Subject: Watertight cord connector, 30 A, 277/480 V

Hello,

We hire out pumps, lighting and machines to building sites and harbours, and need a pin and sleeve connector for the live end of our supply cords: the female half, with a hinged lid. We fit the cords ourselves. We expect to take 20,000 a year.

It must accept an IEC 60309-2, 32 A, five-contact plug. The plug's shroud is 63.4 mm outside, 55.6 mm inside and 45 mm long, with a key 6 mm wide at 6 o'clock reaching 38.2 mm from the axis. The pins sit on a 30.3 mm circle: facing the connector, earth 8 mm at 7 o'clock, then L1, L2, L3 and neutral clockwise, 6 mm each. The plug's locking ring has two lugs 22 mm wide. It needs a 79 mm round mouth with two helical ramps, 89 mm across, and pulls up with its lugs 6.5 to 8.5 mm behind the sealing rim.

Connectors get dropped in puddles and mud, so we need IP67 with the lid fastened and with a plug locked in. The lid must stay attached, open at least 95 degrees and fall shut by itself whichever way the connector is held. Lifting it should take under 10 N. Fastening must need no tool, and no more than 4 N m if anything is turned.

Earth must make first and break last, and no finger may reach a live part with the lid open. A stuck plug may be pulled with 150 N. The red voltage colour must show with the lid open or shut.

Our cords are round, 15 to 29 mm, with 12 to 8 AWG conductors. The connector must hold them against a 150 N pull. Our electricians rewire on site, so every terminal must be easy to reach.

With the lid shut, please stay within 230 mm long, 115 mm wide, 120 mm high and 700 g.

Regards,
Equipment manager

The designer's answer:

## What the plug fixes, and what it leaves open

The plug fixes the socket face, the 79 mm mouth and the ramps. I choose how the lid seals, how the contacts are held, and how one entry suits cords from 15 to 29 mm.

Two pulls of 150 N size the load paths: one on the cord, one on a stuck plug. At 480 V outdoors, the housing must be a flame-retardant insulator.

| Choice | Option | Result |
|---|---|---|
| Closing force on the lid | Spring alone | The seal needs about 85 N at 48 mm from the hinge, or 4.1 N m. Lifting at the far edge, 98 mm out, would take 41 N against the 10 N allowed |
| | **Turning ring on the plug's ramps** | The ramps are there anyway, and the spring only has to shut the lid |
| Seal round the mouth | Plain circle outside the keyway | The keyway reaches 39 mm and the mouth ends at 39.5 mm, which leaves 0.5 mm for a seal |
| | **Circle with a lobe round the keyway** | Unbroken; the lobe stands in a gap between the ramps |
| Cord seal | One grommet, 28 mm bore | It must be pressed from 12 to about 7.4 mm just to touch a 15 mm cord |
| | **Grommet with two removable bushes** | Bores of 28, 23 and 18 mm |

## A mouth that seals past its own keyway

The well is 53 mm deep and tapers from 65.2 to 64.3 mm across. Its keyway is 8 mm wide and 39 mm from the axis at the mouth, 7.1 and 38.5 mm at the floor.

A bead 1.3 mm wide follows a circle of 33.7 mm inner radius, then leaves it on two tangents and passes the keyway at 40 to 41.3 mm from the axis.

Bead and ramps belong to a separate collar. Its mould can then part along the ramps, clear of the bead. In return, a shear weld to the front housing must be watertight.

## Pulling the lid down

The ramps climb 13 mm a turn, under 3 degrees, so friction holds the ring. Its two lugs reach 3.8 mm in behind the ramps. Locking draws the lid 1.5 mm toward the mouth, and the bead bends back the gasket's lip. Oval eyes at the hinge let the lid come down squarely, with 0.6 mm left for the gasket's set.

I estimate the lip's force at 85 N, still to be tested. With friction of 0.3, the torque is 85 × (0.043 × 0.35 + 0.037 × 0.3) = 2.2 N m.

A turn of 36 degrees frees the lugs. There one lug meets the lid's arm, and a sprung finger on the lid holds the ring, so the lugs drop into the gaps when the lid shuts.

The spring has 1.3 mm wire, eleven coils of 9.6 mm mean diameter and 70 degrees of preload: 180,000 × 1.3⁴ / (64 × 9.6 × 11.3) × 1.22 = 90 N mm. The lid with its ring and cap weighs at most about 120 g, centred some 57 mm from the pin, and so asks 67 N mm in the worst attitude. At 110 degrees the spring gives about 230 N mm, or 2.4 N at the far edge.

## Contacts in separate tubes

Each sleeve sits in its own tube, trapped between a carrier in front and a cover behind. One central screw clamps both onto the housing. The earth sleeve starts 9 mm behind the face, neutral 17 mm and the phases 19 mm, which sets the making order. Live sleeves lie behind entries about 7 mm wide.

Four fingers with a steel band grip each pin. A phase sleeve's smallest finger section is about 18.5 mm², so 30 A gives 1.6 A/mm².

A stuck plug puts about 30 N on each sleeve's shoulder, which bears on roughly 14 mm²: 2 MPa. The centre screw has about 10 mm of full thread in the carrier.

The terminals stand behind the joint between the housings. With the rear housing slid up the cord, all ten screws are exposed.

## Holding the cord apart from sealing it

The nut drives a washer against the grommet. It starts with 1.5 mm of squeeze and has 3 mm to go. A lock screw in one of twelve flutes stops it turning.

The pull goes elsewhere: two ribbed jaws straddle tongues on the nut, with pegs through them. At its holes each tongue has about 26 mm², so 75 N gives 3 MPa. The 1.9 mm strip between hole and slot, on which the peg bears, also bends and is to be tested. The jaws close to 13 mm, and a 29 mm cord passes with the screws still 3.6 mm in their nuts.

That thickest cord, bitten 1 mm a side, sets the length of screws and pegs. Screws of 35 mm would reach only 2.6 mm into their 4.7 mm nuts, and pegs of 9 mm only 1.6 mm into the tongues; a cord that works loose here can pull live wires off their terminals. The screws are therefore 40 mm long, with seats 2 mm higher, and go 5.6 mm in, right through the nuts. The pegs are 12 mm long and reach 4.6 mm into the tongues. Opposite them, recesses 6 mm deep let the jaws still close on a 15 mm cord.

## Materials and processes at 20,000 a year

| Pieces | Material | Process and what it asks |
|---|---|---|
| Front housing | PA6 V0 | Injection moulding with three slides; even walls, blind screw holes |
| Rear housing, grip nut | PA6 V0 | Injection moulding with unscrewing cores; M45 × 2 thread |
| Mouth collar, bayonet ring | PA6 V0 | Injection moulding; parting along the ramps, windows over the ring's lugs |
| Lid, cap, jaws, carrier, cover | PA6-GF30 V0, for stiffness | Injection moulding; draft, ribs instead of thick sections |
| Five sleeves | Brass C360, nickel plated | Turned, drilled, tapped and slotted |
| Five bands | Spring steel, zinc plated | Stamped and curled |
| Gasket, grommet, two bushes | Rubber CR | Compression moulded; no flash on sealing bands |
| Hinge pin | Stainless 304 | Cold headed; hollow tail flared at assembly |
| Lid spring | Stainless 301 | Coiled |
| Washer | Stainless 304 | Stamped |

Bought: a 48 × 2 EPDM O-ring; tapping screws 3.9 × 32 (two), 4.2 × 16 and 2.9 × 9.5; ten M4 × 8 grub screws; two M5 × 40 screws with nuts. The O-ring has 1.58 mm of room for its 2 mm section, a squeeze of about 20%.

## Order of assembly

1. Weld the collar to the front housing.
2. Fit bands and terminal screws to the greased sleeves.
3. Insert the carrier from the front, sleeves and cover from behind, and drive the centre screw.
4. Put the ring on the bare lid, weld the cap, then bond the gasket.
5. Fit the lid with its ring unlocked, then the spring; push the pin through and flare it.
6. Add O-ring, rear housing and its screws.
7. Add grommet, bushes, washer, nut and lock screw.
8. Press the nuts into the jaws; fit jaws and clamp screws.

## Check against the brief

| Target | Verdict |
|---|---|
| 230 × 115 × 120 mm | Met: 203 × 101 × 105 mm |
| 700 g | Met by estimate, about 630 g; to be weighed |
| Plug's shroud, key and pins | Met: 63.4 mm shroud in a 64.3 mm well, its 55.6 mm inside over a 53.4 mm carrier; 6 mm key in 7.1 mm; sleeves on a 30.3 mm circle |
| Plug's locking ring | To be tested with a bought plug before tooling |
| IP67, lid fastened or plug locked | To be tested, also after drops |
| Lid stays attached, opens 95 degrees | Met: held by a flared pin, opens 110 |
| Lid shuts itself | Not yet shown: 90 against 67 N mm, but friction and the spring's set are still to be worked out; to be tested |
| Lifting under 10 N | Met: under 4 N with the lid's weight |
| Fastening under 4 N m, no tool | 2.2 N m calculated; to be tested |
| Earth first, last to break | Met: 10 mm ahead of the phases, 8 mm ahead of neutral |
| No finger on live parts | Met: 17 mm or more behind 7 mm entries |
| 150 N on a stuck plug | 2 MPa at the shoulders by calculation; the whole path, with its screws, to be tested |
| Cords 15 to 29 mm, 150 N pull | Jaws, screws and pegs span the range; grip and tongues to be tested |
| 12 to 8 AWG, terminals in reach | Met: 5 mm wire bores, all screws exposed |
| Red visible, lid open or shut | Met: front housing and lid cap are red |
| 30 A, 277/480 V | Not shown by current density alone: creepage and clearances to be worked out, temperature rise to be tested |
| Use in harbours | Outer metal is stainless; the zinc-plated bands must pass a salt test or become stainless |

Weak spots, to be settled before release:

- The plug's own gasket must also cover the keyway lobe. I must measure it on a bought plug; if it ends short of 41.3 mm from the axis, the lobe must be redrawn.
- The cord entry is watertight only with a cord in it. The thinnest cords seal through two bushes, which needs its own test.
- Fully open, the lid spring works close to its elastic limit: 32 × 230 / (π × 1.3³) × 1.11 = 1,180 MPa. A set of 18 degrees would use up its closing margin, so wire or coils must change unless the maker's limit allows this stress.
- The ramps have no end land, so the user turns the ring until it feels tight. A mark for the fastened position must be added; it isn't in the model yet.

design.py (build123d, millimetres) builds the pieces and their assembly, and ends with product, the parts list, where each made piece names the folder of its shop programs. Its other words: bodies: what moves as one, the first standing still; joins: how the copies of a body hold; joints: a tree, each at 0 in the pose drawn; after: joints that move first; holds_by: the pair that keeps a setting, or hand, or load; flexible: thin and springy; stops: copies that meet at the end of a range; followers: pushed along until they touch; springs: their two ends; order: each copy with the way it comes from, and how far; show: about six seconds of the product at work; stands: false if it is held, hung or bolted down; set: formed after fitting; comes_out: pulls right out; limbs: a latch, tab or flap that bends as part of its piece; yearly: how many are made in a year; spec: the ratings, loads, sizes and flows of such a product; turn: leaves its place by turning; tools: tool points with their payload. Part 1 of 2:

FILE: design.py
"""Watertight pin and sleeve cord connector: 30 A, 277/480 V, five wires, IP67.

Pieces on the connector's axis are built along Z, the mouth toward +Z and the hinge toward +Y.
Stations (names that end in _Z) are measured from the joint between the two housings.
"""
from math import acos, cos, degrees, radians, sin, tan

from build123d import *


DRAFT = 0.5
SLOPE = tan(radians(DRAFT))
WALL = 3
PLAY = 0.2

# Socket face to IEC 60309-2, 32 A, 3P+N+E, earth at 7 o'clock
PITCH_R, EARTH_ANGLE, POLES = 30.3 / 2, 240, 5
PHASE_PIN, EARTH_PIN, PIN_REACH = 6, 8, 45
WELL_R, KEYWAY_W, KEYWAY_DEPTH = 32.6, 8, 39  # for a shroud of 63.4, whose key is 6 wide and ends up to 38.2 from the axis
MOUTH_Z, FACE_Z, FLOOR_Z = 65, 64, 12
EARTH, NEUTRAL, PHASE = (EARTH_PIN, 8.5), (PHASE_PIN, 16.5), (PHASE_PIN, 18.5)  # pin and entry: they make in this order
CONTACTS = [(EARTH_ANGLE - k * 360 / POLES, *kind) for k, kind in enumerate((EARTH, PHASE, PHASE, PHASE, NEUTRAL))]

# Ultrasonic shear welds: a tight land in the socket melts, and fills the trap round the spigot's nose
WELD_TIGHT, WELD_L, WELD_PLAY, NOSE_L, NOSE_ANGLE = 0.3, 2.6, 0.02, 2, 22.5

# Front housing
NECK_R, BARREL_R, RIDGE_W, RIDGE_DEPTH = 28.6, 35.5, 14, 41.2
BARREL_Z, COLLAR_Z, SEAM_FLANGE_R, SEAM_FLANGE_T = 8.8, 48.5, 36.8, 1.2
SPIGOT_R, SPIGOT_L, THROAT_R, SEAT_Z = 25, 5.5, 22.8, 10
LAP_R, LAP_W, LAP_DEPTH, LAP_L = 36, 12.4, 41.1, 12  # the collar's weld spigot
KEY_W, KEY_H = 3, 4  # clocks the carrier
BOSS_X, BOSS_R, BOSS_FLANK, BOSS_L, BOSS_END_Z, BOSS_TIP_Z = 34.5, 5, 26, 22, 12, 17.3
HEAD_SINK = 1
BOSS_PILOT, BOSS_PILOT_L = 3.1, 12
BRACKET_W, HINGE_Y, HINGE_Z = 36, 48, 39
BRACKET_EAVE, BRACKET_APEX = 47.5, 55
EYE_RECESS = 0.8
HANG_HOLE, HANG_Y = 4, 40

# Collar and bayonet, for the locking ring of a watertight IEC 60309-2 plug: 79 across, 89 over two helical ramps, lugs 22 wide
COLLAR_R, COLLAR_BEVEL, COLLAR_RIDGE_W, COLLAR_RIDGE_DEPTH = 79 / 2, 1.2, 17, 43.4
CHEEK_Y, NEAR_CHEEK_L = 40.5, 8
FAR_CHEEK_L = 5.5  # a lug passes in front of it
RAMP_R, RAMP_Z, RAMP_LEAD, RAMP_END = 89 / 2, 58.5, 13, -71  # RAMP_Z: over the middle of a locked lug; lead: mm a turn
RAMP_ENTRY, LEAD_IN_SPAN, LEAD_IN_ANGLE = 39, 8, 15
RIDGE_Z, RIM_Z, BEAD_R, BEAD_W = 60, 63, 33.7, 1.3
LOBE_Y, LOBE_ANGLE = 33, 36  # bead and gasket swing out round the keyway
LUG_ANGLE, LUG_SPAN, LUG_R = 22, 31, 40.7
LUG_NOSE_SPAN = 5
RING_Z, RING_L, RING_R, RING_FLANGE_R, RING_BORE_R = 55, 24.3, 48.2, 50.5, 45.3
RING_LIP, RING_LIP_R, RING_MOUTH_R, RING_FLANGE_T, RING_TAPER = 3, 49, 46.6, 2.5, 2
RING_FLOAT = 0.3
RIBS, RIB_ANGLE, RIB_R, RIB_H = 12, 24.5, 3.9, 1.7

# Lid
GASKET_T, GASKET_R, HUB_R, FOOT_R, LIP_T, LIP_ROOM = 5, 36, 29, 31.6, 2.5, 1.5
DRAW, TAKE_UP = 1.5, 0.6  # the ring draws the lid down by DRAW, and further as the gasket sets
LID_Z, LIFT = MOUTH_Z + GASKET_T - DRAW, DRAW + PLAY
LID_R, BACKING_R, JOURNAL_R, CAP_LAP_R, THRUST_Z = 38.5, 36.3, 35.7, 33.6, 75.3
DETENT_R, DETENT_T, DETENT_ANGLE, DETENT_SPAN, NIB_R = 43, 2, -9, 27, 1.5
CATCH_R, CATCH_PAST = 2, 3.5  # the ring's rib, and the degrees that it stands past the nib when unlocked
CAP_R, CAP_Z, CAP_T = 45, 78.3, 2.5
ARM_W, ARM_TOP, ARM_BOTTOM, KNUCKLE_R = 23, 43.2, 38, 5.3
HEEL_L, HEEL_T, LID_OPEN, STOP_Y = 11.3, 4, 110, 39.7
ARM_R, ARM_T, GUSSET_PITCH, GUSSET_T = 44.6, 4.5, 10, 2.6
STOP_Z = HINGE_Z - HEEL_L * cos(radians(LID_OPEN)) + HEEL_T / 2 * sin(radians(LID_OPEN))
UNLOCK = round(degrees(acos(ARM_W / 2 / LUG_R)) - LUG_ANGLE - LUG_SPAN / 2 - 0.1, 1)
PIN_D, PIN_HEAD_D, PIN_HEAD_H, PIN_DISH = 6, 9, 1.8, 0.5
PIN_GRIP = BRACKET_W - 2 * EYE_RECESS
PIN_BORE, PIN_BORE_L, FLARE_D, FLARE_T = 4.4, 3, 8, 0.8
WIRE, COIL_R, COIL_PITCH, COILS, PRELOAD = 1.3, 4.8, 1.4, 11, 70
BARREL_LEG, BARREL_LEG_DIP, LID_LEG, LID_LEG_DIP, LEG_SLOT = 21, 23, 14, 1, 1.7
COIL_SWEEP = COILS * 360 - BARREL_LEG_DIP - LID_LEG_DIP
COIL_W = COIL_PITCH * COIL_SWEEP / 360

# Rear housing
TAIL_Z, TAIL_R, WAIST_Z, WAIST_R = -95.5, 26.7, -79.5, 26.9
GLAND_R, GLAND_Z, GLAND_L, GLAND_LEAD_IN = 26.6, -2, 2.7, 1.5  # the O-ring's room
THREAD_D, THREAD_PITCH = 45, 2
CUP_R, CUP_Z, CUP_WALL, CORD_HOLE_R = 20, -69, 2.2, 15.2
FLUTES, FLUTE_W, FLUTE_R, TICK_W, TICK_Z = 12, 6, 24.8, 1.1, -76.5
PAD_Z, PAD_L, PAD_W, PAD_H = -10.5, 4.5, 9, 0.6

# Cord grip, for cords of 15 to 29: 12/5 to 8/5 SOOW
NUT_Z, NUT_L, NUT_R, NUT_FLATS, NUT_BORE_R, NUT_CHAMFER = -101.5, 19.3, 32, 60, 28, 1
THREAD_L, NUT_THROAT_R, WASHER_Z = 13, 18.6, -81
NUT_TRAVEL = TAIL_Z - NUT_Z - WALL  # left for swelling the grommet onto the cord
NUT_TURN = 360 * NUT_TRAVEL / THREAD_PITCH
LOCK_Z, LOCK_BOSS_R, LOCK_BOSS_Y, LOCK_L, LOCK_PILOT = -87.5, 4.2, 34.7, 9.5, 2.3
TONGUE_L, TONGUE_T, TONGUE_X, JAW_TRAVEL = 20.8, 6.3, 18.8, 3
JAW_Y, JAW_W, JAW_WALL = TONGUE_T / 2 + JAW_TRAVEL, TONGUE_L - 2 * PLAY, 2.3
CLAMP_X, CLAMP_BOSS_R, CLAMP_HEAD_Y, CLAMP_BOSS_Y, CLAMP_L = 24.4, 6.4, 16.6, 26.3, 40
PEG_R, PEG_L, CLAMP_NUT_Y, CLAMP_PITCH = 4.2, 12, 9, 0.8
CLAMP_TURN = 360 * (2 * JAW_TRAVEL - PLAY) / CLAMP_PITCH
TONGUE_SLOT = 7.2
GUIDE_W, GUIDE_L, GUIDE_Y, JAW_DRAFT = 3, 6.5, 24, 3
JAW_RIB = GUIDE_L + PLAY - JAW_W / 2
CORD_MIN, BITE, SADDLE_R, SADDLE_RIB = 15, 1, 14, 0.8
CROWN_Y = CORD_MIN / 2 - BITE + JAW_TRAVEL
JAW_OPEN = CLAMP_L - CLAMP_HEAD_Y - CLAMP_NUT_Y + PLAY  # the thickest cord passes before the screws leave their nuts
UNSCREW = 360 * JAW_OPEN / CLAMP_PITCH
WASHER_T, GROMMET_SQUEEZE, GROMMET_TIGHT = 1.5, 1.5, 0.3
GROMMET_BORE, LARGE_BUSH_BORE, SMALL_BUSH_BORE = 28, 23, 18  # for cords from 24.5, 19.5 and 15
BUSH_FLARE, BUSH_TIGHT = 1, 0.1
GROMMET_L = CUP_Z - WASHER_Z - WASHER_T + GROMMET_SQUEEZE

# Carrier, cover and contacts
CARRIER_R, CARRIER_WALL, SHOULDER_Z, POST_R, POST_Z, POST_PILOT_L = 26.7, 2.2, 16, 4.4, 12, 15
COVER_R, COVER_END_T, POCKET_L, FUNNEL, BARRIER_Z = 25.3, 3.6, 2.4, 0.9, 22
TERMINAL_Z, FLAT_X, FLAT_L, END_CHAMFER = -20.5, 4, 3, 0.3
WIRE_BORE, WIRE_BORE_L, WIRE_OFFSET, WIRE_MOUTH = 5, 16, 1.5, 6.8
SCREW_STATIONS, TERMINAL_SCREW_D, TERMINAL_SCREW_L = (6.2, 12.2), 4, 8
FINGER_T, FINGER_L, SLOT_W, LAND_L, GRIP = 1.2, 25, 0.8, 5, 0.2
SHOULDER_STEP, SLEEVE_FLOAT, SLEEVE_NECK_L = 1.3, 0.6, 3
BAND_W, BAND_GROOVE, BAND_SETBACK, BAND_SWEEP, BAND_TIP = 4, 0.2, 2, 310, 0.6
BAND_T, BAND_TIGHTER = {PHASE_PIN: 0.3, EARTH_PIN: 0.4}, {PHASE_PIN: 20, EARTH_PIN: 26}
GROOVE_W = BAND_W + PLAY
POST_GAP = 0.3  # so that the screw clamps both rims on the housing
COVER_SCREW_Z = POST_Z - POST_GAP - 2.5
COVER_Z = TERMINAL_Z - PLAY + POCKET_L - COVER_END_T

AXIS_H = RING_FLANGE_R
SUB = Mode.SUBTRACT
UPRIGHT = Rot(-90, 0, 0)  # stands a feature that is built along Z up along Y
ALONG_CORD = Rot(90, 0, 0)
SIDE = Plane((0, 0, 0), x_dir=(0, 0, 1), z_dir=(-1, 0, 0))  # sketches in (z, y)


def turned(*profile, angle=360):
    """A profile of (r, z) revolved about Z."""
    with BuildPart() as body:
        with BuildSketch(Plane.XZ):
            Polygon(*profile, align=None)
        revolve(axis=Axis.Z, revolution_arc=angle)
    return body.part


def rounded(body, z, radius):
    """The body with its edges at height z rounded."""
    return body.fillet(radius, body.edges().filter_by(lambda e: e.bounding_box().size.Z < 0.01 and abs(e.center().Z - z) < 0.01))


def cone(r, z0, z1, draft=DRAFT, edge=0):
    """A round of radius r at z0 that narrows toward z1, where its edge may be rounded."""
    body = turned((0, z0), (r, z0), (r - abs(z1 - z0) * tan(radians(draft)), z1), (0, z1))
    return rounded(body, z1, edge) if edge else body


def drafted(outline, z0, z1, draft=DRAFT):
    """An outline at z0 that narrows toward z1."""
    with BuildPart() as body:
        extrude(outline, abs(z1 - z0), taper=draft)
    return Pos(0, 0, z0) * (body.part if z1 > z0 else body.part.mirror(Plane.XY))


def block(x0, x1, y0, y1, z0, z1, corner=0, draft=DRAFT):
    """A rectangle at z0 that narrows toward z1."""
    with BuildSketch() as outline:
        with Locations(((x0 + x1) / 2, (y0 + y1) / 2)):
            RectangleRounded(x1 - x0, y1 - y0, corner) if corner else Rectangle(x1 - x0, y1 - y0)
    return drafted(outline.sketch, z0, z1, draft)


def keyed(r, width, depth, z0, z1, corner=1.5, draft=DRAFT):
    """A round with a ridge at 6 o'clock."""
    return cone(r, z0, z1, draft) + block(-width / 2, width / 2, -depth, 0, z0, z1, corner, draft)


def sector(r0, r1, start, span):
    with BuildSketch() as outline:
        Circle(r1)
        Circle(r0, mode=SUB)
        Polygon((0, 0), *[Vector(2 * r1, 0).rotate(Axis.Z, start + k * span / 2) for k in range(3)], align=None, mode=Mode.INTERSECT)
    return outline.sketch


def helical(r0, r1, start, span, low, high):
    """A flange that climbs with the ramps. Low and high count from their working face, which is z = 0 at LUG_ANGLE."""
    with BuildPart() as body:
        with BuildLine():
            Helix(RAMP_LEAD, RAMP_LEAD * span / 360, r1)
        with BuildSketch(Plane.XZ):
            Polygon((r0, low), (r1, low), (r1, high), (r0, high), align=None)
        sweep(is_frenet=True)
    return Pos(0, 0, RAMP_LEAD * (start - LUG_ANGLE) / 360) * Rot(0, 0, start) * body.part


def on_ramp(angle, z=0):
    """The plane of a lead-in that leaves the ramps' working face at this angle."""
    return Pos(0, 0, z + RAMP_LEAD * (angle - LUG_ANGLE) / 360) * Rot(0, 0, angle) * Rot(LEAD_IN_ANGLE, 0, 0)


def weld_lap(outline, z0, z1, play=0, land=False):
    """A shear weld's spigot. With play it is the socket as welded; with land, as moulded."""
    length, inset, draft = (WELD_L, WELD_TIGHT + play, 1) if land else (NOSE_L, 0, NOSE_ANGLE)
    step = z1 - length
    return outline(play, z0, step, 1) + outline(play - inset - (step - z0) * tan(radians(1)), step, z1, draft)


def collar_lap(out, z0, z1, draft):
    return keyed(LAP_R + out, LAP_W + 2 * out, LAP_DEPTH + out, z0, z1, 1.5 + out, draft)


def cap_lap(out, z0, z1, draft):
    return cone(CAP_LAP_R + out, z0, z1, draft)


def boss_outline(r, root):
    """A housing screw's boss: a round of radius r whose flanks spread inward to x = root."""
    x, y = BOSS_X + r * sin(radians(BOSS_FLANK)), r * cos(radians(BOSS_FLANK))
    foot = y + (x - root) * tan(radians(BOSS_FLANK))
    with BuildSketch() as outline:
        with BuildLine():
            Polyline((x, y), (root, foot), (root, -foot), (x, -y))
            ThreePointArc((x, -y), (BOSS_X + r, 0), (x, y))
        make_face()
    return outline.sketch


def facets(inset=0):
    """The cord grip's outline: a round with four flats."""
    with BuildSketch() as outline:
        Circle(NUT_R - inset)
        Rectangle(NUT_FLATS - 2 * inset, NUT_FLATS - 2 * inset, rotation=45, mode=Mode.INTERSECT)
    return outline.sketch


def hexagon(flats):
    with BuildSketch() as outline:
        RegularPolygon(flats / 2, 6, major_radius=False, rotation=30)
    return outline.sketch


def well():
    """Bore and keyway for the plug's shroud, to IEC 60309-2: one cut from the mouth to the floor."""
    return rounded(keyed(WELL_R, KEYWAY_W, KEYWAY_DEPTH, MOUTH_Z, FLOOR_Z), FLOOR_Z, 0.8)


def lobed(r, z0, z1, draft=DRAFT):
    """The line of the mouth's seal: a round of radius r, with two tangents to a lobe outside the keyway."""
    lobe = r - LOBE_Y * cos(radians(LOBE_ANGLE))
    right, left = (Vector(0, -1).rotate(Axis.Z, side * LOBE_ANGLE) for side in (1, -1))
    centre = Vector(0, -LOBE_Y)
    with BuildSketch() as outline:
        with BuildLine():
            ThreePointArc(right * r, (0, r), left * r)
            Line(left * r, centre + left * lobe)
            ThreePointArc(centre + left * lobe, (0, -LOBE_Y - lobe), centre + right * lobe)
            Line(centre + right * lobe, right * r)
        make_face()
    return drafted(outline.sketch, z0, z1, draft)


def leg_floor(length, dip):
    """The height at which a leg of the lid spring bears."""
    return HINGE_Y - (COIL_R + WIRE / 2) * cos(radians(dip)) - length * sin(radians(dip))


def pin_seat(side):
    """The hinge pin's hole through one cheek, in an oval recess."""
    face = Plane((side * BRACKET_W / 2, HINGE_Y, HINGE_Z), x_dir=(0, 0, 1), z_dir=(-side, 0, 0))
    with BuildPart() as seat:
        with BuildSketch(face):
            with Locations((-0.6, 0)):
                SlotOverall(PIN_HEAD_D + 1.8, PIN_HEAD_D + 0.4)
        extrude(amount=EYE_RECESS)
        with BuildSketch(face):
            Circle(PIN_D / 2 + 0.05)
        extrude(amount=WALL + 0.2)
    return seat.part


def hang_hole():
    return Pos(0, HANG_Y) * cone(HANG_HOLE / 2, BARREL_Z, BARREL_Z + WALL + 0.3)


def make_front_housing():
    half, pilot = BRACKET_W / 2, BOSS_PILOT / 2
    with BuildPart() as housing:
        # hinge bracket: two cheeks, a back wall and the rib that stops the lid
        with BuildSketch(SIDE) as cheek:
            Polygon((BARREL_Z, 25), (COLLAR_Z, 25), (COLLAR_Z, BRACKET_EAVE), (HINGE_Z, BRACKET_APEX), (BARREL_Z, BRACKET_EAVE - 0.5), align=None)
            fillet([v for v in cheek.vertices() if v.Y > HINGE_Y - 2 and v.X < COLLAR_Z - 1], 4.5)
        extrude(amount=half, both=True)
        chamfer([e for e in housing.edges() if abs(abs(e.center().X) - half) < 0.01 and e.center().Y > BRACKET_EAVE - 2], 0.5)
        add(UPRIGHT * block(WALL - half, half - WALL, -COLLAR_Z - WALL, -BARREL_Z - WALL, BRACKET_APEX, 20), mode=SUB)
        add(UPRIGHT * block(1 - half, half - 1, -STOP_Z - WALL, -STOP_Z + 0.1, STOP_Y - 12, STOP_Y))
        fork = HINGE_Z - BARREL_LEG * cos(radians(BARREL_LEG_DIP)) + 2
        with Locations(Pos(COIL_W / 2, 0, fork) * UPRIGHT):  # seats the spring's leg
            add(block(-2.3, 2.3, -3, 3, STOP_Y - 7, STOP_Y - 2))
            add(block(-LEG_SLOT / 2, LEG_SLOT / 2, -4, 4, STOP_Y, leg_floor(BARREL_LEG, BARREL_LEG_DIP)), mode=SUB)
        for side in (-1, 1):
            add(pin_seat(side), mode=SUB)
        add(hang_hole(), mode=SUB)
        # barrel with its key ridge, the flange that meets the collar, neck and spigots
        add(rounded(keyed(BARREL_R, RIDGE_W, RIDGE_DEPTH, COLLAR_Z, BARREL_Z), BARREL_Z, 0.8))
        add(rounded(keyed(SEAM_FLANGE_R, COLLAR_RIDGE_W - 2 * PLAY, COLLAR_RIDGE_DEPTH - PLAY, COLLAR_Z, COLLAR_Z - SEAM_FLANGE_T), COLLAR_Z - SEAM_FLANGE_T, 0.6))
        add(weld_lap(collar_lap, COLLAR_Z, COLLAR_Z + LAP_L))
        add(cone(NECK_R + BARREL_Z * SLOPE, BARREL_Z, 0))
        # the O-ring is stretched into the groove between this step and the terminal cover's rim
        add(cone(GLAND_R - 0.15, 0, GLAND_Z))
        add(cone(SPIGOT_R + 0.03, GLAND_Z, -SPIGOT_L))
        # pointed screw bosses
        with PolarLocations(0, 2):
            add(drafted(boss_outline(BOSS_R + BOSS_END_Z * SLOPE, 24), BOSS_END_Z, 0))
            add(Pos(BOSS_X, 0) * turned((0, BOSS_END_Z), (BOSS_R, BOSS_END_Z), (0.4, BOSS_TIP_Z), (0, BOSS_TIP_Z)))
            add(Pos(BOSS_X, 0) * turned((0, 0), (pilot + 0.7, 0), (pilot, 0.7), (pilot, BOSS_PILOT_L - 2), (0.5, BOSS_PILOT_L), (0, BOSS_PILOT_L)), mode=SUB)
            add(block(NECK_R - 0.4, NECK_R + 1.6, -5.5, 5.5, 0, BARREL_Z - 1, 0.8), mode=SUB)  # coring
        # well, the carrier's seat and its key
        add(well(), mode=SUB)
        add(cone(CARRIER_R + PLAY, FLOOR_Z, SEAT_Z), mode=SUB)
        add(cone(NECK_R - WALL, SEAT_Z, WALL, edge=1), mode=SUB)
        add(block(-KEY_W / 2, KEY_W / 2, -CARRIER_R - 0.6, -THROAT_R - 0.5, WALL, SEAT_Z + KEY_H))
        add(cone(THROAT_R, WALL, -SPIGOT_L), mode=SUB)
    return housing.part


def make_collar(as_moulded=False):
    """Sealing rim and bayonet ramps. Origin on the rear face."""
    ramp, ridge, rim, mouth = (z - COLLAR_Z for z in (RAMP_Z, RIDGE_Z, RIM_Z, MOUTH_Z))
    lead_in = on_ramp(RAMP_ENTRY - LEAD_IN_SPAN) * block(30, 50, 0, 12, 0, -4, draft=0)
    with BuildPart() as collar:
        # band and key ridge
        add(rounded(turned((0, 0), (SEAM_FLANGE_R + PLAY, 0), (COLLAR_R - ridge * SLOPE, COLLAR_BEVEL), (COLLAR_R, ridge), (0, ridge)), COLLAR_BEVEL, 0.8))
        add(block(-COLLAR_RIDGE_W / 2, COLLAR_RIDGE_W / 2, -COLLAR_RIDGE_DEPTH, 0, ridge, 0, 1.5))
        # a tapered rim that leads the lugs on, and the sealing bead, unbroken round bore and keyway
        add(keyed(COLLAR_R, COLLAR_RIDGE_W, COLLAR_RIDGE_DEPTH, ridge, rim, draft=LEAD_IN_ANGLE))
        add(rounded(lobed(BEAD_R + BEAD_W, rim, mouth, 2) - lobed(BEAD_R, mouth, rim, 2), mouth, 0.4))
        with Locations((0, 0, ramp)), PolarLocations(0, 2):
            add(helical(COLLAR_R - 1.5, RAMP_R, RAMP_END, RAMP_ENTRY - RAMP_END, 0, WALL) - lead_in)
        # two cheeks in line with the hinge bracket's; the near one carries the end of a ramp
        for x, length in ((-BRACKET_W / 2, NEAR_CHEEK_L), (BRACKET_W / 2 - WALL, FAR_CHEEK_L)):
            add(block(x, x + WALL, NECK_R, CHEEK_Y, length, 0))
        add(Pos(0, 0, -COLLAR_Z) * well(), mode=SUB)
        add(cone(WELL_R + 0.7, rim, rim - 1.5, 35), mode=SUB)
        add(weld_lap(collar_lap, 0, LAP_L, WELD_PLAY, as_moulded), mode=SUB)
    return collar.part


def make_rear_housing():
    web, seat, gland = WAIST_Z - WALL, HEAD_SINK - BOSS_L, GLAND_Z - GLAND_L
    with BuildPart() as housing:
        add(turned((0, 0), (NECK_R, 0), (NECK_R - 0.2, -BOSS_L), (WAIST_R, WAIST_Z), (TAIL_R, TAIL_Z), (0, TAIL_Z)))
        with PolarLocations(0, 2):
            add(drafted(boss_outline(BOSS_R, 24), 0, -BOSS_L))
            add(drafted(boss_outline(BOSS_R - 2.2, NECK_R + 0.2), 0, seat + WALL), mode=SUB)  # coring
            add(block(NECK_R - 0.5, BOSS_X - 2.3, -0.9, 0.9, seat + WALL, -0.5))  # guides the screw to its hole
            add(Pos(BOSS_X, 0) * cone(3.9, -BOSS_L, seat), mode=SUB)
            add(Pos(BOSS_X, 0) * cone(4.3 / 2, 0, -BOSS_L, 0), mode=SUB)
            add(UPRIGHT * block(-PAD_W / 2, PAD_W / 2, -PAD_Z - PAD_L / 2, -PAD_Z + PAD_L / 2, NECK_R - 1, NECK_R + PAD_H, draft=10))
        # flutes for the lock screw, and a fine groove between each two
        with PolarLocations(0, FLUTES):
            add(block(FLUTE_R - 0.08, NUT_R, -FLUTE_W / 2, FLUTE_W / 2, TAIL_Z, NUT_Z + NUT_L - 0.3), mode=SUB)
        with PolarLocations(0, FLUTES, 180 / FLUTES):
            add(block(TAIL_R - 0.4, NUT_R, -TICK_W / 2 - 0.17, TICK_W / 2 + 0.17, TAIL_Z, TICK_Z), mode=SUB)
        # O-ring gland, wiring room, grommet cup and thread
        room = turned((0, 0), (GLAND_R + 0.55, 0), (GLAND_R, -GLAND_LEAD_IN), (GLAND_R, gland), (COVER_R + PLAY, gland),
                      (COVER_R, COVER_Z - 2), (WAIST_R - WALL + 0.3, WAIST_Z), (CUP_R + CUP_WALL, WAIST_Z), (CUP_R + CUP_WALL - 0.2, CUP_Z + WALL),
                      (CORD_HOLE_R, CUP_Z + WALL), (CORD_HOLE_R, CUP_Z), (CUP_R, CUP_Z), (CUP_R + 0.15, web), (THREAD_D / 2, web),
                      (THREAD_D / 2, TAIL_Z), (0, TAIL_Z))
        add(rounded(room, WAIST_Z, 0.6), mode=SUB)
    return housing.part


def eye_outline(d):
    """Oval, so that the lid can draw down squarely on its gasket."""
    with BuildSketch() as outline:
        with Locations((HINGE_Z - LID_Z + (TAKE_UP - LIFT) / 2, HINGE_Y)):
            SlotOverall(d + LIFT + TAKE_UP, d)
    return outline.sketch


def lid_eye():
    with BuildPart() as eye:
        with BuildSketch(SIDE):
            add(eye_outline(PIN_D + PLAY))
        extrude(amount=BRACKET_W / 2, both=True)
    return eye.part


def ear_gap():
    """The spring's room between the lid's ears."""
    half = ARM_W / 2 - WALL + 0.3
    return block(-half, half, ARM_BOTTOM, 2 * HINGE_Y, 0, HINGE_Z - LID_Z - LIFT - HEEL_L - 1)


def lid_arm(root, skirt):
    """A curved strap between collar and ring, cut back where it passes over the bracket's rib."""
    with BuildPart() as arm:
        add(cone(ARM_R, root, WALL))
        add(cone(ARM_R - ARM_T, root, 0), mode=SUB)
        add(block(-ARM_W / 2, ARM_W / 2, HUB_R, HINGE_Y, root, WALL, draft=0), mode=Mode.INTERSECT)
        add(block(-ARM_W, ARM_W, HUB_R, ARM_TOP - WALL, root, skirt), mode=SUB)
    return arm.part


def make_lid():
    """Plate and hinge arm. Origin on the gasket's seat."""
    pin, half, thrust = HINGE_Z - LID_Z, ARM_W / 2, THRUST_Z - LID_Z
    root, skirt = pin + KNUCKLE_R + TAKE_UP, COLLAR_Z + TAKE_UP - LID_Z
    with BuildPart() as lid:
        # two ears, each with an eye and a heel that ends the swing
        with BuildSketch(SIDE):
            add(eye_outline(2 * KNUCKLE_R))
            with Locations((pin - LIFT, HINGE_Y)):
                Polygon((0, -HEEL_T / 2 - 1), (0, HEEL_T / 2 + 1), (-HEEL_L, HEEL_T / 2), (-HEEL_L, -HEEL_T / 2), align=None)
            Polygon((pin, ARM_TOP), (root, ARM_TOP - 1), (skirt, ARM_TOP - 1), (skirt, HINGE_Y), (pin + 2, HINGE_Y + KNUCKLE_R - 0.6), align=None)
        extrude(amount=half + WALL, both=True)
        with BuildSketch(SIDE):
            Polygon((skirt, ARM_TOP - 1), (skirt + 7, ARM_TOP - 1), (skirt, HINGE_Y), align=None)
        extrude(amount=half, both=True)
        add([lid_eye(), ear_gap()], mode=SUB)
        add(lid_arm(root, skirt))
        floor = leg_floor(LID_LEG, LID_LEG_DIP)
        with Locations((-COIL_W / 2, 0)):  # seats the spring's leg
            add(block(-LEG_SLOT / 2 - 0.2, LEG_SLOT / 2 + 0.2, floor - (WALL - pin - LID_LEG) * SLOPE, HINGE_Y, WALL, root), mode=SUB)
        # plate with the wall that the ring pushes on, gussets from it to the arm, and the cap's spigot
        add([cone(LID_R, 0, thrust, 1), lobed(BACKING_R, 0, WALL, 1)])
        with GridLocations(GUSSET_PITCH, 0, 3, 1):
            add(block(-GUSSET_T / 2, GUSSET_T / 2, HUB_R, ARM_TOP - 0.5, WALL, thrust - 0.6))
        add(cone(JOURNAL_R + 0.3, thrust, WALL, 1.2), mode=SUB)
        add(weld_lap(cap_lap, WALL, CAP_Z - LID_Z))
        add(cone(CAP_LAP_R - 2, CAP_Z - LID_Z, WALL, edge=0.6), mode=SUB)
        # a hub that clocks the gasket, and a rim that backs its lip
        for inner, outer, end in ((HUB_R - 1.8, HUB_R, 1 - GASKET_T), (BEAD_R, BACKING_R, LIP_T + LIP_ROOM - GASKET_T)):
            add(lobed(outer, 0, end) - lobed(inner, end, 0))
        # a sprung finger keeps the ring unlocked while the lid is up, so that its lugs fall between the ramps
        add(drafted(sector(DETENT_R - DETENT_T, DETENT_R, DETENT_ANGLE, DETENT_SPAN), 0, WALL, 0))
        add(drafted(sector(LID_R - 1, DETENT_R, DETENT_ANGLE + DETENT_SPAN, 5), 0, WALL, 0))
        with PolarLocations(DETENT_R, 1, DETENT_ANGLE):
            add(cone(NIB_R, 0, WALL, 0))
    return lid.part


def make_cap(as_moulded=False):
    """Shuts the ring in on the lid. Origin on the inner face."""
    floor = LID_Z + WALL - CAP_Z
    with BuildPart() as cap:
        # the ring runs on the outside of the journal; the weld lies inside it, where no melt reaches the ring
        add(cone(JOURNAL_R, 0, floor + 1))
        add(weld_lap(cap_lap, floor, 0, WELD_PLAY, as_moulded), mode=SUB)
        add(cone(CAP_R, 0, CAP_T, 2, 0.8))
    return cap.part


def lug_window():
    """The room through which the mould reaches a lug; the cap covers it."""
    return drafted(sector(LUG_R - 0.5, RING_BORE_R + 0.3, LUG_ANGLE - LUG_SPAN / 2 - 0.8, LUG_SPAN + 1.6), RING_L, RING_LIP / 2)


def make_ring():
    """Origin on the rear face."""
    thrust, recess, flange = THRUST_Z - RING_Z, CAP_Z - RING_FLOAT - RING_Z, RING_LIP + RING_FLANGE_T
    with BuildPart() as ring:
        add(cone(RING_R, flange, RING_L, RING_TAPER, 1))
        with PolarLocations(RING_R + RIB_H - RIB_R, RIBS, RIB_ANGLE):
            add(Pos(0, 0, flange - 0.5) * Rot(0, -RING_TAPER, 0) * cone(RIB_R, 0, RING_L - flange, 1, 1))
        add(rounded(cone(RING_FLANGE_R, RING_LIP, flange, 0, 0.9), RING_LIP, 0.9))
        add(turned((0, 0), (RING_LIP_R - 0.7, 0), (RING_LIP_R - 0.2, 0.5), (RING_LIP_R, RING_LIP), (0, RING_LIP)))
        add(cone(RING_MOUTH_R, 0, RING_LIP, 30), mode=SUB)
        # bore, the flange that pushes the lid, and the cap's recess
        add(cone(RING_BORE_R, 0, thrust, edge=1), mode=SUB)
        add(cone(JOURNAL_R + 0.3, thrust, recess, 0), mode=SUB)
        add(cone(CAP_R + 0.3, RING_L, recess), mode=SUB)
        # two lugs that ride up on bevelled noses and lie flat on the ramps, and the rib for the lid's detent
        lug = drafted(sector(LUG_R, RING_MOUTH_R + 0.5, LUG_ANGLE - LUG_SPAN / 2, LUG_SPAN), 0, flange, 0)
        lug -= on_ramp(LUG_ANGLE - LUG_SPAN / 2 + LUG_NOSE_SPAN, RAMP_Z - RING_Z) * block(30, 50, -12, 0, 0, 8, draft=0)
        with PolarLocations(0, 2):
            add(lug_window(), mode=SUB)
            add(lug - Pos(0, 0, RAMP_Z - RING_Z) * helical(LUG_R - 1, RING_R, LUG_ANGLE - LUG_SPAN, 2 * LUG_SPAN, 0, WALL))
        with PolarLocations(RING_BORE_R, 1, DETENT_ANGLE + CATCH_PAST - UNLOCK):
            add(cone(CATCH_R, thrust, LID_Z - DRAW - RING_Z))
    return ring.part


def make_gasket():
    # 60 Shore A, drawn free: the collar's bead bends its lip back, and water behind the lip presses it tighter
    with BuildPart() as gasket:
        add([lobed(GASKET_R, 0, LIP_T, 0), lobed(FOOT_R, 0, GASKET_T, 0)])
        lip_back = gasket.faces().filter_by(Plane.XY).sort_by(Axis.Z)[1]
        fillet(lip_back.inner_wires()[0].edges(), 0.5)
        add(lobed(HUB_R, 0, GASKET_T, 0), mode=SUB)
    return gasket.part


def pin_profile():
    """The hinge pin down to where its tail is flared; the dished head stands on z = 0."""
    return [(PIN_BORE / 2, PIN_BORE_L - PIN_GRIP), (0, PIN_BORE_L + 0.8 - PIN_GRIP), (0, PIN_HEAD_H - PIN_DISH), (PIN_HEAD_D / 2 - 0.4, PIN_HEAD_H),
            (PIN_HEAD_D / 2, PIN_HEAD_H - 0.3), (PIN_HEAD_D / 2, 0), (PIN_D / 2, 0)]


def make_hinge_pin():
    with BuildPart() as pin:
        add(turned(*pin_profile(), (PIN_D / 2, -PIN_GRIP), (FLARE_D / 2, -PIN_GRIP), (FLARE_D / 2, -PIN_GRIP - FLARE_T), (PIN_BORE / 2, -PIN_GRIP - FLARE_T)))
    return pin.part


def spring_path():
    with BuildLine() as path:
        coil = Helix(COIL_PITCH, COIL_W, COIL_R)
        Line((COIL_R, -BARREL_LEG, 0), coil @ 0)
        Line(coil @ 1, coil @ 1 + Vector(0, LID_LEG).rotate(Axis.Z, COIL_SWEEP))
    return path.edges()


def make_spring():
    # winds tighter as the lid opens
    coil, barrel_leg, lid_leg = spring_path()
    with BuildPart() as spring:
        with BuildSketch(Plane(barrel_leg @ 0, z_dir=barrel_leg % 0)):
            Circle(WIRE / 2)
        sweep(path=Wire([barrel_leg, coil, lid_leg]), is_frenet=True)
    return spring.part


def key_notch():
    return block(-KEY_W / 2 - 0.1, KEY_W / 2 + 0.1, -CARRIER_R - 3, -THROAT_R, SEAT_Z, SEAT_Z + KEY_H + 0.5)


def make_carrier():
    # each sleeve lies in a tube of its own, behind an entry too narrow for a finger
    back = FACE_Z - 2.5
    grow = (back - SHOULDER_Z) * SLOPE
    with BuildPart() as carrier:
        add(cone(CARRIER_R, SEAT_Z, FACE_Z, edge=1.5))
        add(cone(CARRIER_R - CARRIER_WALL, SEAT_Z, back, edge=0.6), mode=SUB)
        add(key_notch(), mode=SUB)
        add(cone(POST_R + (back - POST_Z) * SLOPE, back, POST_Z))
        for angle, pin, entry in CONTACTS:
            bore, nose = neck_r(pin), FACE_Z - entry  # clear of the band when a pin spreads it
            with PolarLocations(PITCH_R, 1, angle):
                add(block(3 - PITCH_R, CARRIER_R - 1.3 - PITCH_R, -0.7 - grow, 0.7 + grow, back, SHOULDER_Z + 0.5))
                add(cone(bore + 1.5 + grow, back, SHOULDER_Z))
                add(turned((0, SHOULDER_Z), (bore + (nose - SHOULDER_Z) * SLOPE, SHOULDER_Z), (bore, nose), (pin / 2 + 0.4, nose),
                           (pin / 2 + 0.6, FACE_Z - 1), (pin / 2 + 1.6, FACE_Z), (0, FACE_Z)), mode=SUB)
        add(cone(3.6 / 2, POST_Z, POST_Z + POST_PILOT_L), mode=SUB)
        add(cone(POST_R - 1.4, FACE_Z, POST_Z + POST_PILOT_L + CARRIER_WALL), mode=SUB)
    return carrier.part


def screw_slot():
    """The way to a terminal's screws, from the sleeve's axis outward; its wide mouth turns the sleeve into line."""
    return block(5, 12, -3.5, 3.5, -SPIGOT_L, TERMINAL_Z + SCREW_STATIONS[0] - 2.8, draft=5)


def terminal_pocket(pin, out, z0, z1, draft=DRAFT):
    return cone(terminal_r(pin) + out, z0, z1, draft) & block(-12, FLAT_X + out, -12, 12, z0, z1, draft=draft)


def make_cover():
    # shuts the sleeves in, walls them apart and bears on the housing's spigot
    floor, inner, wire = COVER_Z + COVER_END_T, THROAT_R - 0.5, WIRE_MOUTH / 2 - PLAY
    with BuildPart() as cover:
        add(cone(COVER_R, -SPIGOT_L, COVER_Z, edge=1))
        add(cone(inner + 0.15, -SPIGOT_L, floor, 1), mode=SUB)
        add(cone(POST_R + 2.4, floor, SHOULDER_Z - PLAY))
        with PolarLocations(0, POLES, EARTH_ANGLE + 180 / POLES):
            add(block(POST_R + 0.7, inner + 0.3, -1.2, 1.2, floor, BARRIER_Z))
        add(cone(POST_R + 0.25, SHOULDER_Z, POST_Z - POST_GAP), mode=SUB)
        add(cone(POST_R + 0.4, COVER_Z, COVER_SCREW_Z), mode=SUB)
        add(cone(4.5 / 2, COVER_Z, POST_Z, 0), mode=SUB)
        for angle, pin, _ in CONTACTS:
            with PolarLocations(PITCH_R, 1, angle):
                add(terminal_pocket(pin, PLAY, floor, floor - POCKET_L), mode=SUB)
                add(terminal_pocket(pin, PLAY + FUNNEL, floor, floor - POCKET_L, 45), mode=SUB)
                add(Pos(-WIRE_OFFSET, 0) * turned((0, COVER_Z), (wire + 0.7, COVER_Z), (wire, COVER_Z + 0.7), (wire, floor), (0, floor)), mode=SUB)
                add(screw_slot(), mode=SUB)
    return cover.part


def sleeve_length(entry):
    return FACE_Z - entry - 0.5 - TERMINAL_Z


def neck_r(pin):
    return pin / 2 + FINGER_T + SLEEVE_FLOAT


def terminal_r(pin):
    return pin / 2 + FINGER_T + SHOULDER_STEP


def sleeve_outside(pin, entry):
    """(r, z) from the mouth to the shoulder. The neck stands the sleeve upright in its tube."""
    top, r, shoulder = sleeve_length(entry), pin / 2 + FINGER_T, SHOULDER_Z - TERMINAL_Z - PLAY
    neck = shoulder + SLEEVE_NECK_L
    return [(r - 0.4, top), (r, top - 0.8), (r, neck + 1), (neck_r(pin), neck), (neck_r(pin), shoulder), (terminal_r(pin), shoulder)]


def sleeve_bore(pin, entry):
    """(r, z) from the mouth inward: a land under the pin's size, then clear of the pin."""
    top, land, clear = sleeve_length(entry), (pin - GRIP) / 2, (pin + GRIP) / 2
    end = FACE_Z - PIN_REACH - TERMINAL_Z - 0.5
    return [(land + 0.5, top), (land, top - 0.9), (land, top - LAND_L), (clear, top - LAND_L - 2), (clear, end), (land, end), (land, end - 0.5)]


def make_sleeve(pin, entry):
    # for an IEC 60309-2 pin, greased in its bore; origin on the terminal's end
    top, bore = sleeve_length(entry), sleeve_bore(pin, entry)
    r, groove, point = terminal_r(pin), top - BAND_SETBACK, tan(radians(31))
    with BuildPart() as sleeve:
        add(turned(*sleeve_outside(pin, entry), (r, END_CHAMFER), (r - END_CHAMFER, 0), (0, 0), (0, bore[-1][1] - bore[-1][0] * point), *bore[::-1]))
        add(turned((band_radius(pin), groove), (r, groove), (r, groove - GROOVE_W), (band_radius(pin), groove - GROOVE_W)), mode=SUB)
        with Locations(Pos(0, 0, top), Pos(0, 0, top) * Rot(0, 0, 90)):
            Box(2 * r, SLOT_W, 2 * FINGER_L, mode=SUB)
        # terminal: a flat against turning, the wire's countersunk bore and two M4 threads
        add(block(FLAT_X, 2 * r, -r, r, 0, FLAT_L, draft=0), mode=SUB)
        with Locations((-WIRE_OFFSET, 0)):
            add(turned((0, 0), (WIRE_BORE / 2, 0), (WIRE_BORE / 2, WIRE_BORE_L), (0, WIRE_BORE_L + WIRE_BORE / 2 * point)), mode=SUB)
            add(turned((0, 0), (WIRE_MOUTH / 2, 0), (0, WIRE_MOUTH / 2)), mode=SUB)
        with Locations(*[Pos(-WIRE_OFFSET, 0, z) * Rot(0, 90, 0) for z in SCREW_STATIONS]):
            add(cone(TERMINAL_SCREW_D / 2, 0, 2 * r, 0), mode=SUB)
    return sleeve.part


def band_radius(pin):
    return pin / 2 + FINGER_T - BAND_GROOVE


def make_band(pin):
    # the pressure ring round a sleeve's fingers
    with BuildPart() as band:
        r, t = band_radius(pin), BAND_T[pin]
        add(turned((r, 0), (r + t, 0), (r + t, BAND_W), (r, BAND_W), angle=BAND_SWEEP))
        for angle, tip in ((0, (-BAND_TIP, 0)), (BAND_SWEEP, (0, BAND_TIP))):
            add(Rot(0, 0, angle) * block(r, r + t, *tip, 0, BAND_W, draft=0))
    return band.part


def cord_way(d):
    """A bore whose flared mouth leads the cord in, or seats the next bush."""
    return turned((0, 0), (d / 2 + BUSH_FLARE, 0), (d / 2, BUSH_FLARE), (d / 2, GROMMET_L), (0, GROMMET_L))


def make_grommet():
    # 40 Shore A, drawn free, longer than its room in the cup; the washer squeezes it
    with BuildPart() as grommet:
        add(turned((0, 0), (CUP_R + GROMMET_TIGHT, 0), (CUP_R + GROMMET_TIGHT, GROMMET_L - 1), (CUP_R - 1, GROMMET_L), (0, GROMMET_L)))
        add(cord_way(GROMMET_BORE), mode=SUB)
    return grommet.part


def make_bush(seat, bore):
    # two nest in the grommet, and are pulled out for thicker cords
    with BuildPart() as bush:
        add(cord_way(seat + 2 * BUSH_TIGHT))
        add(cord_way(bore), mode=SUB)
    return bush.part


def make_washer():
    with BuildPart() as washer:
        with BuildSketch():
            Circle(CUP_R - PLAY)
            Circle(CORD_HOLE_R, mode=SUB)
        extrude(amount=WASHER_T)
    return washer.part


def jaw_room():
    """What is cut from the nut above its tongues."""
    return block(-40, 40, TONGUE_T / 2 - TONGUE_L * SLOPE, 40, -TONGUE_L, 0)


def make_grip_nut():
    """Origin on the rear face, where the tongues start."""
    nose, male, crest, lock = WASHER_Z - NUT_Z, THREAD_D / 2, WALL + THREAD_L, LOCK_Z - NUT_Z
    with BuildPart() as nut:
        add(drafted(facets(), NUT_L, -TONGUE_L))
        chamfer(nut.edges().group_by(Axis.Z)[-1], NUT_CHAMFER)
        # two tongues, each with a guide hole for a jaw's peg between two cored slots
        with PolarLocations(0, 2):
            add(jaw_room(), mode=SUB)
        with Locations(*[Pos(x, 0, -TONGUE_L / 2) * UPRIGHT for x in (-CLAMP_X, CLAMP_X)]):
            add(cone(PEG_R + 0.1, -TONGUE_T, TONGUE_T, 0), mode=SUB)
            for along in (-TONGUE_SLOT, TONGUE_SLOT):
                add(block(-4, 4, along - 1, along + 1, TONGUE_T, -TONGUE_T, 0.6), mode=SUB)
        add(block(-TONGUE_X, TONGUE_X, -9, 9, -TONGUE_L, 0), mode=SUB)
        with PolarLocations(0, 2):  # a guide for each jaw's crown
            add(block(-GUIDE_W / 2, GUIDE_W / 2, GUIDE_Y, NUT_R - 0.25, 0, -GUIDE_L))
        # skirt, and the threaded spigot whose nose drives the washer
        add(cone(NUT_BORE_R, NUT_L, WALL, edge=0.8), mode=SUB)
        add(turned((0, WALL), (male, WALL), (male, crest), (CUP_R - 0.3, crest), (CUP_R - 0.4, nose), (0, nose)))
        add(turned((0, 0), (NUT_THROAT_R, 0), (NUT_THROAT_R - 0.15, crest - 2.5), (CUP_R - WALL + 0.1, crest - 0.5), (CUP_R - WALL, nose), (0, nose)), mode=SUB)
        with Locations(Pos(0, 0, lock) * UPRIGHT):
            add(cone(LOCK_BOSS_R, NUT_R - 2, LOCK_BOSS_Y, 1))
            add(cone(2.9, LOCK_BOSS_Y, FLUTE_R + LOCK_L - 0.5), mode=SUB)  # the point lands before the head
            add(cone(LOCK_PILOT / 2, LOCK_BOSS_Y, NUT_BORE_R - 1, 0), mode=SUB)
    return nut.part


def jaw_outline(inset):
    """A jaw's faceted half round between its drafted ends. Z points out from the cord, which runs along Y."""
    end, lean = JAW_W / 2 - inset, (NUT_R - JAW_Y) * tan(radians(JAW_DRAFT))
    with BuildPart() as body:
        with BuildSketch(Plane.YZ):
            Polygon((-end, JAW_Y), (end, JAW_Y), (end - lean, NUT_R), (NUT_R * SLOPE - end, NUT_R), align=None)
        extrude(amount=NUT_R + 1, both=True)
        add(ALONG_CORD * drafted(facets(0.6 + inset), -JAW_W, JAW_W, 0), mode=Mode.INTERSECT)
    return body.part


def jaw_hollow():
    # leaves a rib, the guide's channel and the two bosses standing
    with BuildPart() as hollow:
        add(jaw_outline(JAW_WALL))
        add(block(-CLAMP_X, CLAMP_X, JAW_RIB, JAW_RIB + 2.6, NUT_R, JAW_Y - 2), mode=SUB)
        add(block(-GUIDE_W / 2 - 2.5, GUIDE_W / 2 + 2.5, -JAW_W, JAW_RIB + 1, NUT_R, JAW_Y - 2), mode=SUB)
        add(Pos(-CLAMP_X, 0) * cone(CLAMP_BOSS_R + JAW_WALL + 0.3, NUT_R, CLAMP_HEAD_Y - WALL), mode=SUB)
        with PolarLocations(CLAMP_X, 2):
            add(cone(CLAMP_BOSS_R - 0.3, NUT_R, JAW_Y - 2), mode=SUB)
    return hollow.part


def saddle(r, y0, y1):
    return Pos(0, 0, CROWN_Y + SADDLE_RIB - SADDLE_R) * ALONG_CORD * cone(r, y0, y1, 0)


def make_jaw():
    """One side seats a screw's head, the other holds the opposite screw's nut behind a guide peg."""
    half = JAW_W / 2
    with BuildPart() as jaw:
        add(jaw_outline(0))
        for x, top in ((-CLAMP_X, CLAMP_HEAD_Y), (CLAMP_X, CLAMP_BOSS_Y)):
            add(Pos(x, 0) * cone(CLAMP_BOSS_R - 0.1, JAW_Y, top, 0.7))
        add(jaw_hollow(), mode=SUB)
        add(block(-GUIDE_W / 2 - 0.35, GUIDE_W / 2 + 0.35, -half - 1, JAW_RIB + PLAY, NUT_R, JAW_Y), mode=SUB)
        # saddle: the middle rib bites deeper than the end walls
        add(saddle(SADDLE_R - SADDLE_RIB, -half, half), mode=SUB)
        for end in (-half, half):
            add(saddle(SADDLE_R, end, end / 2), mode=SUB)
        with Locations((-CLAMP_X, 0)):
            add(cone(CLAMP_BOSS_R + 0.1, NUT_R, CLAMP_HEAD_Y), mode=SUB)
            add(cone(PEG_R + PLAY, JAW_Y, JAW_Y + PEG_L - TONGUE_T + 0.3), mode=SUB)  # takes the opposite peg when the jaws are shut
        add(Pos(CLAMP_X, 0) * cone(PEG_R, JAW_Y, JAW_Y - PEG_L, 0.7))
        with Locations((CLAMP_X, 0)):  # the nut's pocket, with tapered crush ribs
            add(drafted(hexagon(8.6), NUT_R, CLAMP_NUT_Y), mode=SUB)
            with PolarLocations(4.45, 6):
                add(cone(0.7, CLAMP_NUT_Y, CLAMP_NUT_Y + 5, 3))
        with PolarLocations(CLAMP_X, 2):
            add(cone(5.7 / 2, JAW_Y - PEG_L, CLAMP_HEAD_Y), mode=SUB)
    return jaw.part


def make_pan_screw(d, length, head_d, head_h, point):
    with BuildPart() as screw:
        with BuildSketch(Plane.XZ):
            with BuildLine():
                side = Polyline((head_d / 2, 0.7 * head_h), (head_d / 2, 0), (d / 2, 0), (d / 2, (0.8 if point else 0.12) * d - length),
                                ((0.1 if point else 0.38) * d, -length), (0, -length), (0, head_h))
                TangentArc(side @ 1, side @ 0, tangent=(1, 0))
            make_face()
        revolve(axis=Axis.Z)
        with Locations(Pos(0, 0, head_h), Pos(0, 0, head_h) * Rot(0, 0, 90)):
            Box(0.55 * head_d, 0.13 * head_d, 1.2 * head_h, mode=SUB)
    return screw.part


def make_terminal_screw():
    r = TERMINAL_SCREW_D / 2
    with BuildPart() as screw:
        add(turned((0, 0), (r, 0), (r, 0.5 - TERMINAL_SCREW_L), (r - 0.5, -TERMINAL_SCREW_L), (0, -TERMINAL_SCREW_L)))
        with BuildSketch():
            RegularPolygon(1, 6, major_radius=False)
        extrude(amount=-3, mode=SUB)
    return screw.part


def make_clamp_nut():
    with BuildPart() as nut:
        with BuildSketch():
            RegularPolygon(4, 6, major_radius=False)
            Circle(2.5, mode=SUB)
        extrude(amount=4.7)
    return nut.part


def make_o_ring():
    # as stretched on its spigot, by 4%
    with BuildPart() as ring:
        Torus(SPIGOT_R + 1, 1)
    return ring.part


def station(z, angle=0):
    """A frame on the connector's axis, which lies along x."""
    return Plane.YZ.location * Pos(0, AXIS_H, z) * Rot(0, 0, angle)


def band_station(entry):
    return TERMINAL_Z + sleeve_length(entry) - BAND_SETBACK - (GROOVE_W + BAND_W) / 2


def contact(angle, z):
    return station(z, angle) * Pos(PITCH_R, 0)

HINGE = Pos(HINGE_Z, 0, AXIS_H + HINGE_Y) * Rot(90, 0, 0)  # its Z points to the pin's head
SPRING = HINGE * Pos(0, 0, -COIL_W / 2) * Rot(0, 0, BARREL_LEG_DIP - 90)
CLAMP_Z = NUT_Z - TONGUE_L / 2
JAWS = [station(CLAMP_Z, angle) * UPRIGHT for angle in (0, 180)]

if __name__ == "__main__":
    assembly = Compound(children=[
        station(0) * make_front_housing(),  # Front housing-1
        station(COLLAR_Z) * make_collar(),  # Mouth collar-1
        station(0) * make_rear_housing(),  # Rear housing-1
        station(GLAND_Z - GLAND_L / 2) * make_o_ring(),  # Joint O-ring-1
        *[station(HEAD_SINK - BOSS_L, a) * Pos(BOSS_X, 0) * Rot(180, 0, 0) * make_pan_screw(3.9, 32, 7.4, 3.2, True) for a in (180, 0)],  # Housing screw
        station(0) * make_carrier(),  # Contact carrier-1
        station(0) * make_cover(),  # Terminal cover-1
        station(COVER_SCREW_Z) * Rot(180, 0, 0) * make_pan_screw(4.2, 16, 8, 3.5, True),  # Cover screw-1
        contact(EARTH_ANGLE, TERMINAL_Z) * make_sleeve(*EARTH),  # Earth sleeve-1
        *[contact(a, TERMINAL_Z) * make_sleeve(*PHASE) for a, *_ in CONTACTS[1:-1]],  # Phase sleeve
        contact(CONTACTS[-1][0], TERMINAL_Z) * make_sleeve(*NEUTRAL),  # Neutral sleeve-1
        contact(EARTH_ANGLE, band_station(EARTH[1])) * make_band(EARTH_PIN),  # Earth spring band-1
        *[contact(a, band_station(entry)) * make_band(pin) for a, pin, entry in CONTACTS[1:]],  # Phase spring band
        *[contact(a, TERMINAL_Z + z) * Pos(WIRE_BORE / 2 - WIRE_OFFSET + TERMINAL_SCREW_L, 0) * Rot(0, 90, 0) * make_terminal_screw() for a, *_ in CONTACTS for z in SCREW_STATIONS],  # Terminal screw
        station(LID_Z) * make_lid(),  # Lid-1
        station(LID_Z - GASKET_T) * make_gasket(),  # Lid gasket-1
        station(RING_Z) * make_ring(),  # Bayonet ring-1
        station(CAP_Z) * make_cap(),  # Lid cap-1
        HINGE * Pos(0, 0, PIN_GRIP / 2) * make_hinge_pin(),  # Hinge pin-1
        SPRING * make_spring(),  # Lid spring-1
        station(CUP_Z - GROMMET_L) * make_grommet(),  # Grommet-1
        station(CUP_Z - GROMMET_L) * make_bush(GROMMET_BORE, LARGE_BUSH_BORE),  # Large grommet bush-1
        station(CUP_Z - GROMMET_L) * make_bush(LARGE_BUSH_BORE, SMALL_BUSH_BORE),  # Small grommet bush-1
        station(WASHER_Z) * make_washer(),  # Support washer-1
        station(NUT_Z) * make_grip_nut(),  # Cord grip nut-1
        station(LOCK_Z) * UPRIGHT * Pos(0, 0, FLUTE_R + LOCK_L) * make_pan_screw(2.9, LOCK_L, 5.5, 2.4, True),  # Lock screw-1
        *[place * make_jaw() for place in JAWS],  # Clamp jaw
        *[place * Pos(-CLAMP_X, 0, CLAMP_HEAD_Y) * make_pan_screw(5, CLAMP_L, 9.5, 3.7, False) for place in JAWS],  # Clamp screw
        *[place * Pos(CLAMP_X, 0, CLAMP_NUT_Y) * Rot(0, 0, 30) * make_clamp_nut() for place in JAWS],  # Clamp nut
    ])

RED, GREY = "#d42a26 plastic", "#50565a plastic"
FRONT, REAR, UP, DOWN = [1, 0, 0], [-1, 0, 0], [0, 0, 1], [0, 0, -1]
ON_AXIS = [0, 0, AXIS_H]
SLEEVES = ["Earth sleeve-1", *[f"Phase sleeve-{k}" for k in (1, 2, 3)], "Neutral sleeve-1"]
BANDS = ["Earth spring band-1", *[f"Phase spring band-{k}" for k in range(1, POLES)]]
FEMALE_THREAD = {"male": False, "d": THREAD_D, "pitch": THREAD_PITCH, "from": [0, 0, TAIL_Z], "to": [0, 0, WAIST_Z - WALL]}
MALE_THREAD = {"male": True, "d": THREAD_D, "pitch": THREAD_PITCH, "from": [0, 0, WALL], "to": [0, 0, WALL + THREAD_L]}
DETENT_ROOT = Vector(DETENT_R - DETENT_T / 2, 0).rotate(Axis.Z, DETENT_ANGLE + DETENT_SPAN)
JAWS_SHUT = {"centring": JAW_TRAVEL, "clamp": 2 * JAW_TRAVEL}
_, barrel_leg, lid_leg = spring_path()


def terminal_threads(pin):
    return [{"male": False, "d": TERMINAL_SCREW_D, "pitch": 0.7, "from": [terminal_r(pin), 0, z], "to": [-WIRE_OFFSET, 0, z]} for z in SCREW_STATIONS]


def contact_steps(k):
    outward = [0, cos(radians(CONTACTS[k][0])), sin(radians(CONTACTS[k][0]))]
    return [{"group": f"contact {k}", "steps": [{"put": [SLEEVES[k]]}, {"put": [BANDS[k]], "from": FRONT, "travel": 10},
                                                {"put": [f"Terminal screw-{2 * k + n}" for n in (1, 2)], "from": outward, "travel": 8}]},
            {"put": [f"@contact {k}"], "from": REAR, "travel": 70}]


def jaw_steps(k, side):
    return [{"group": f"jaw {k}", "steps": [{"put": [f"Clamp jaw-{k}"]}, {"put": [f"Clamp nut-{k}"], "from": side, "travel": 25}]},
            {"put": [f"@jaw {k}"], "from": side, "travel": 35}]


product = {
    "name": "Watertight pin and sleeve connector, 30 A 277/480 V",
    "yearly": 20000,
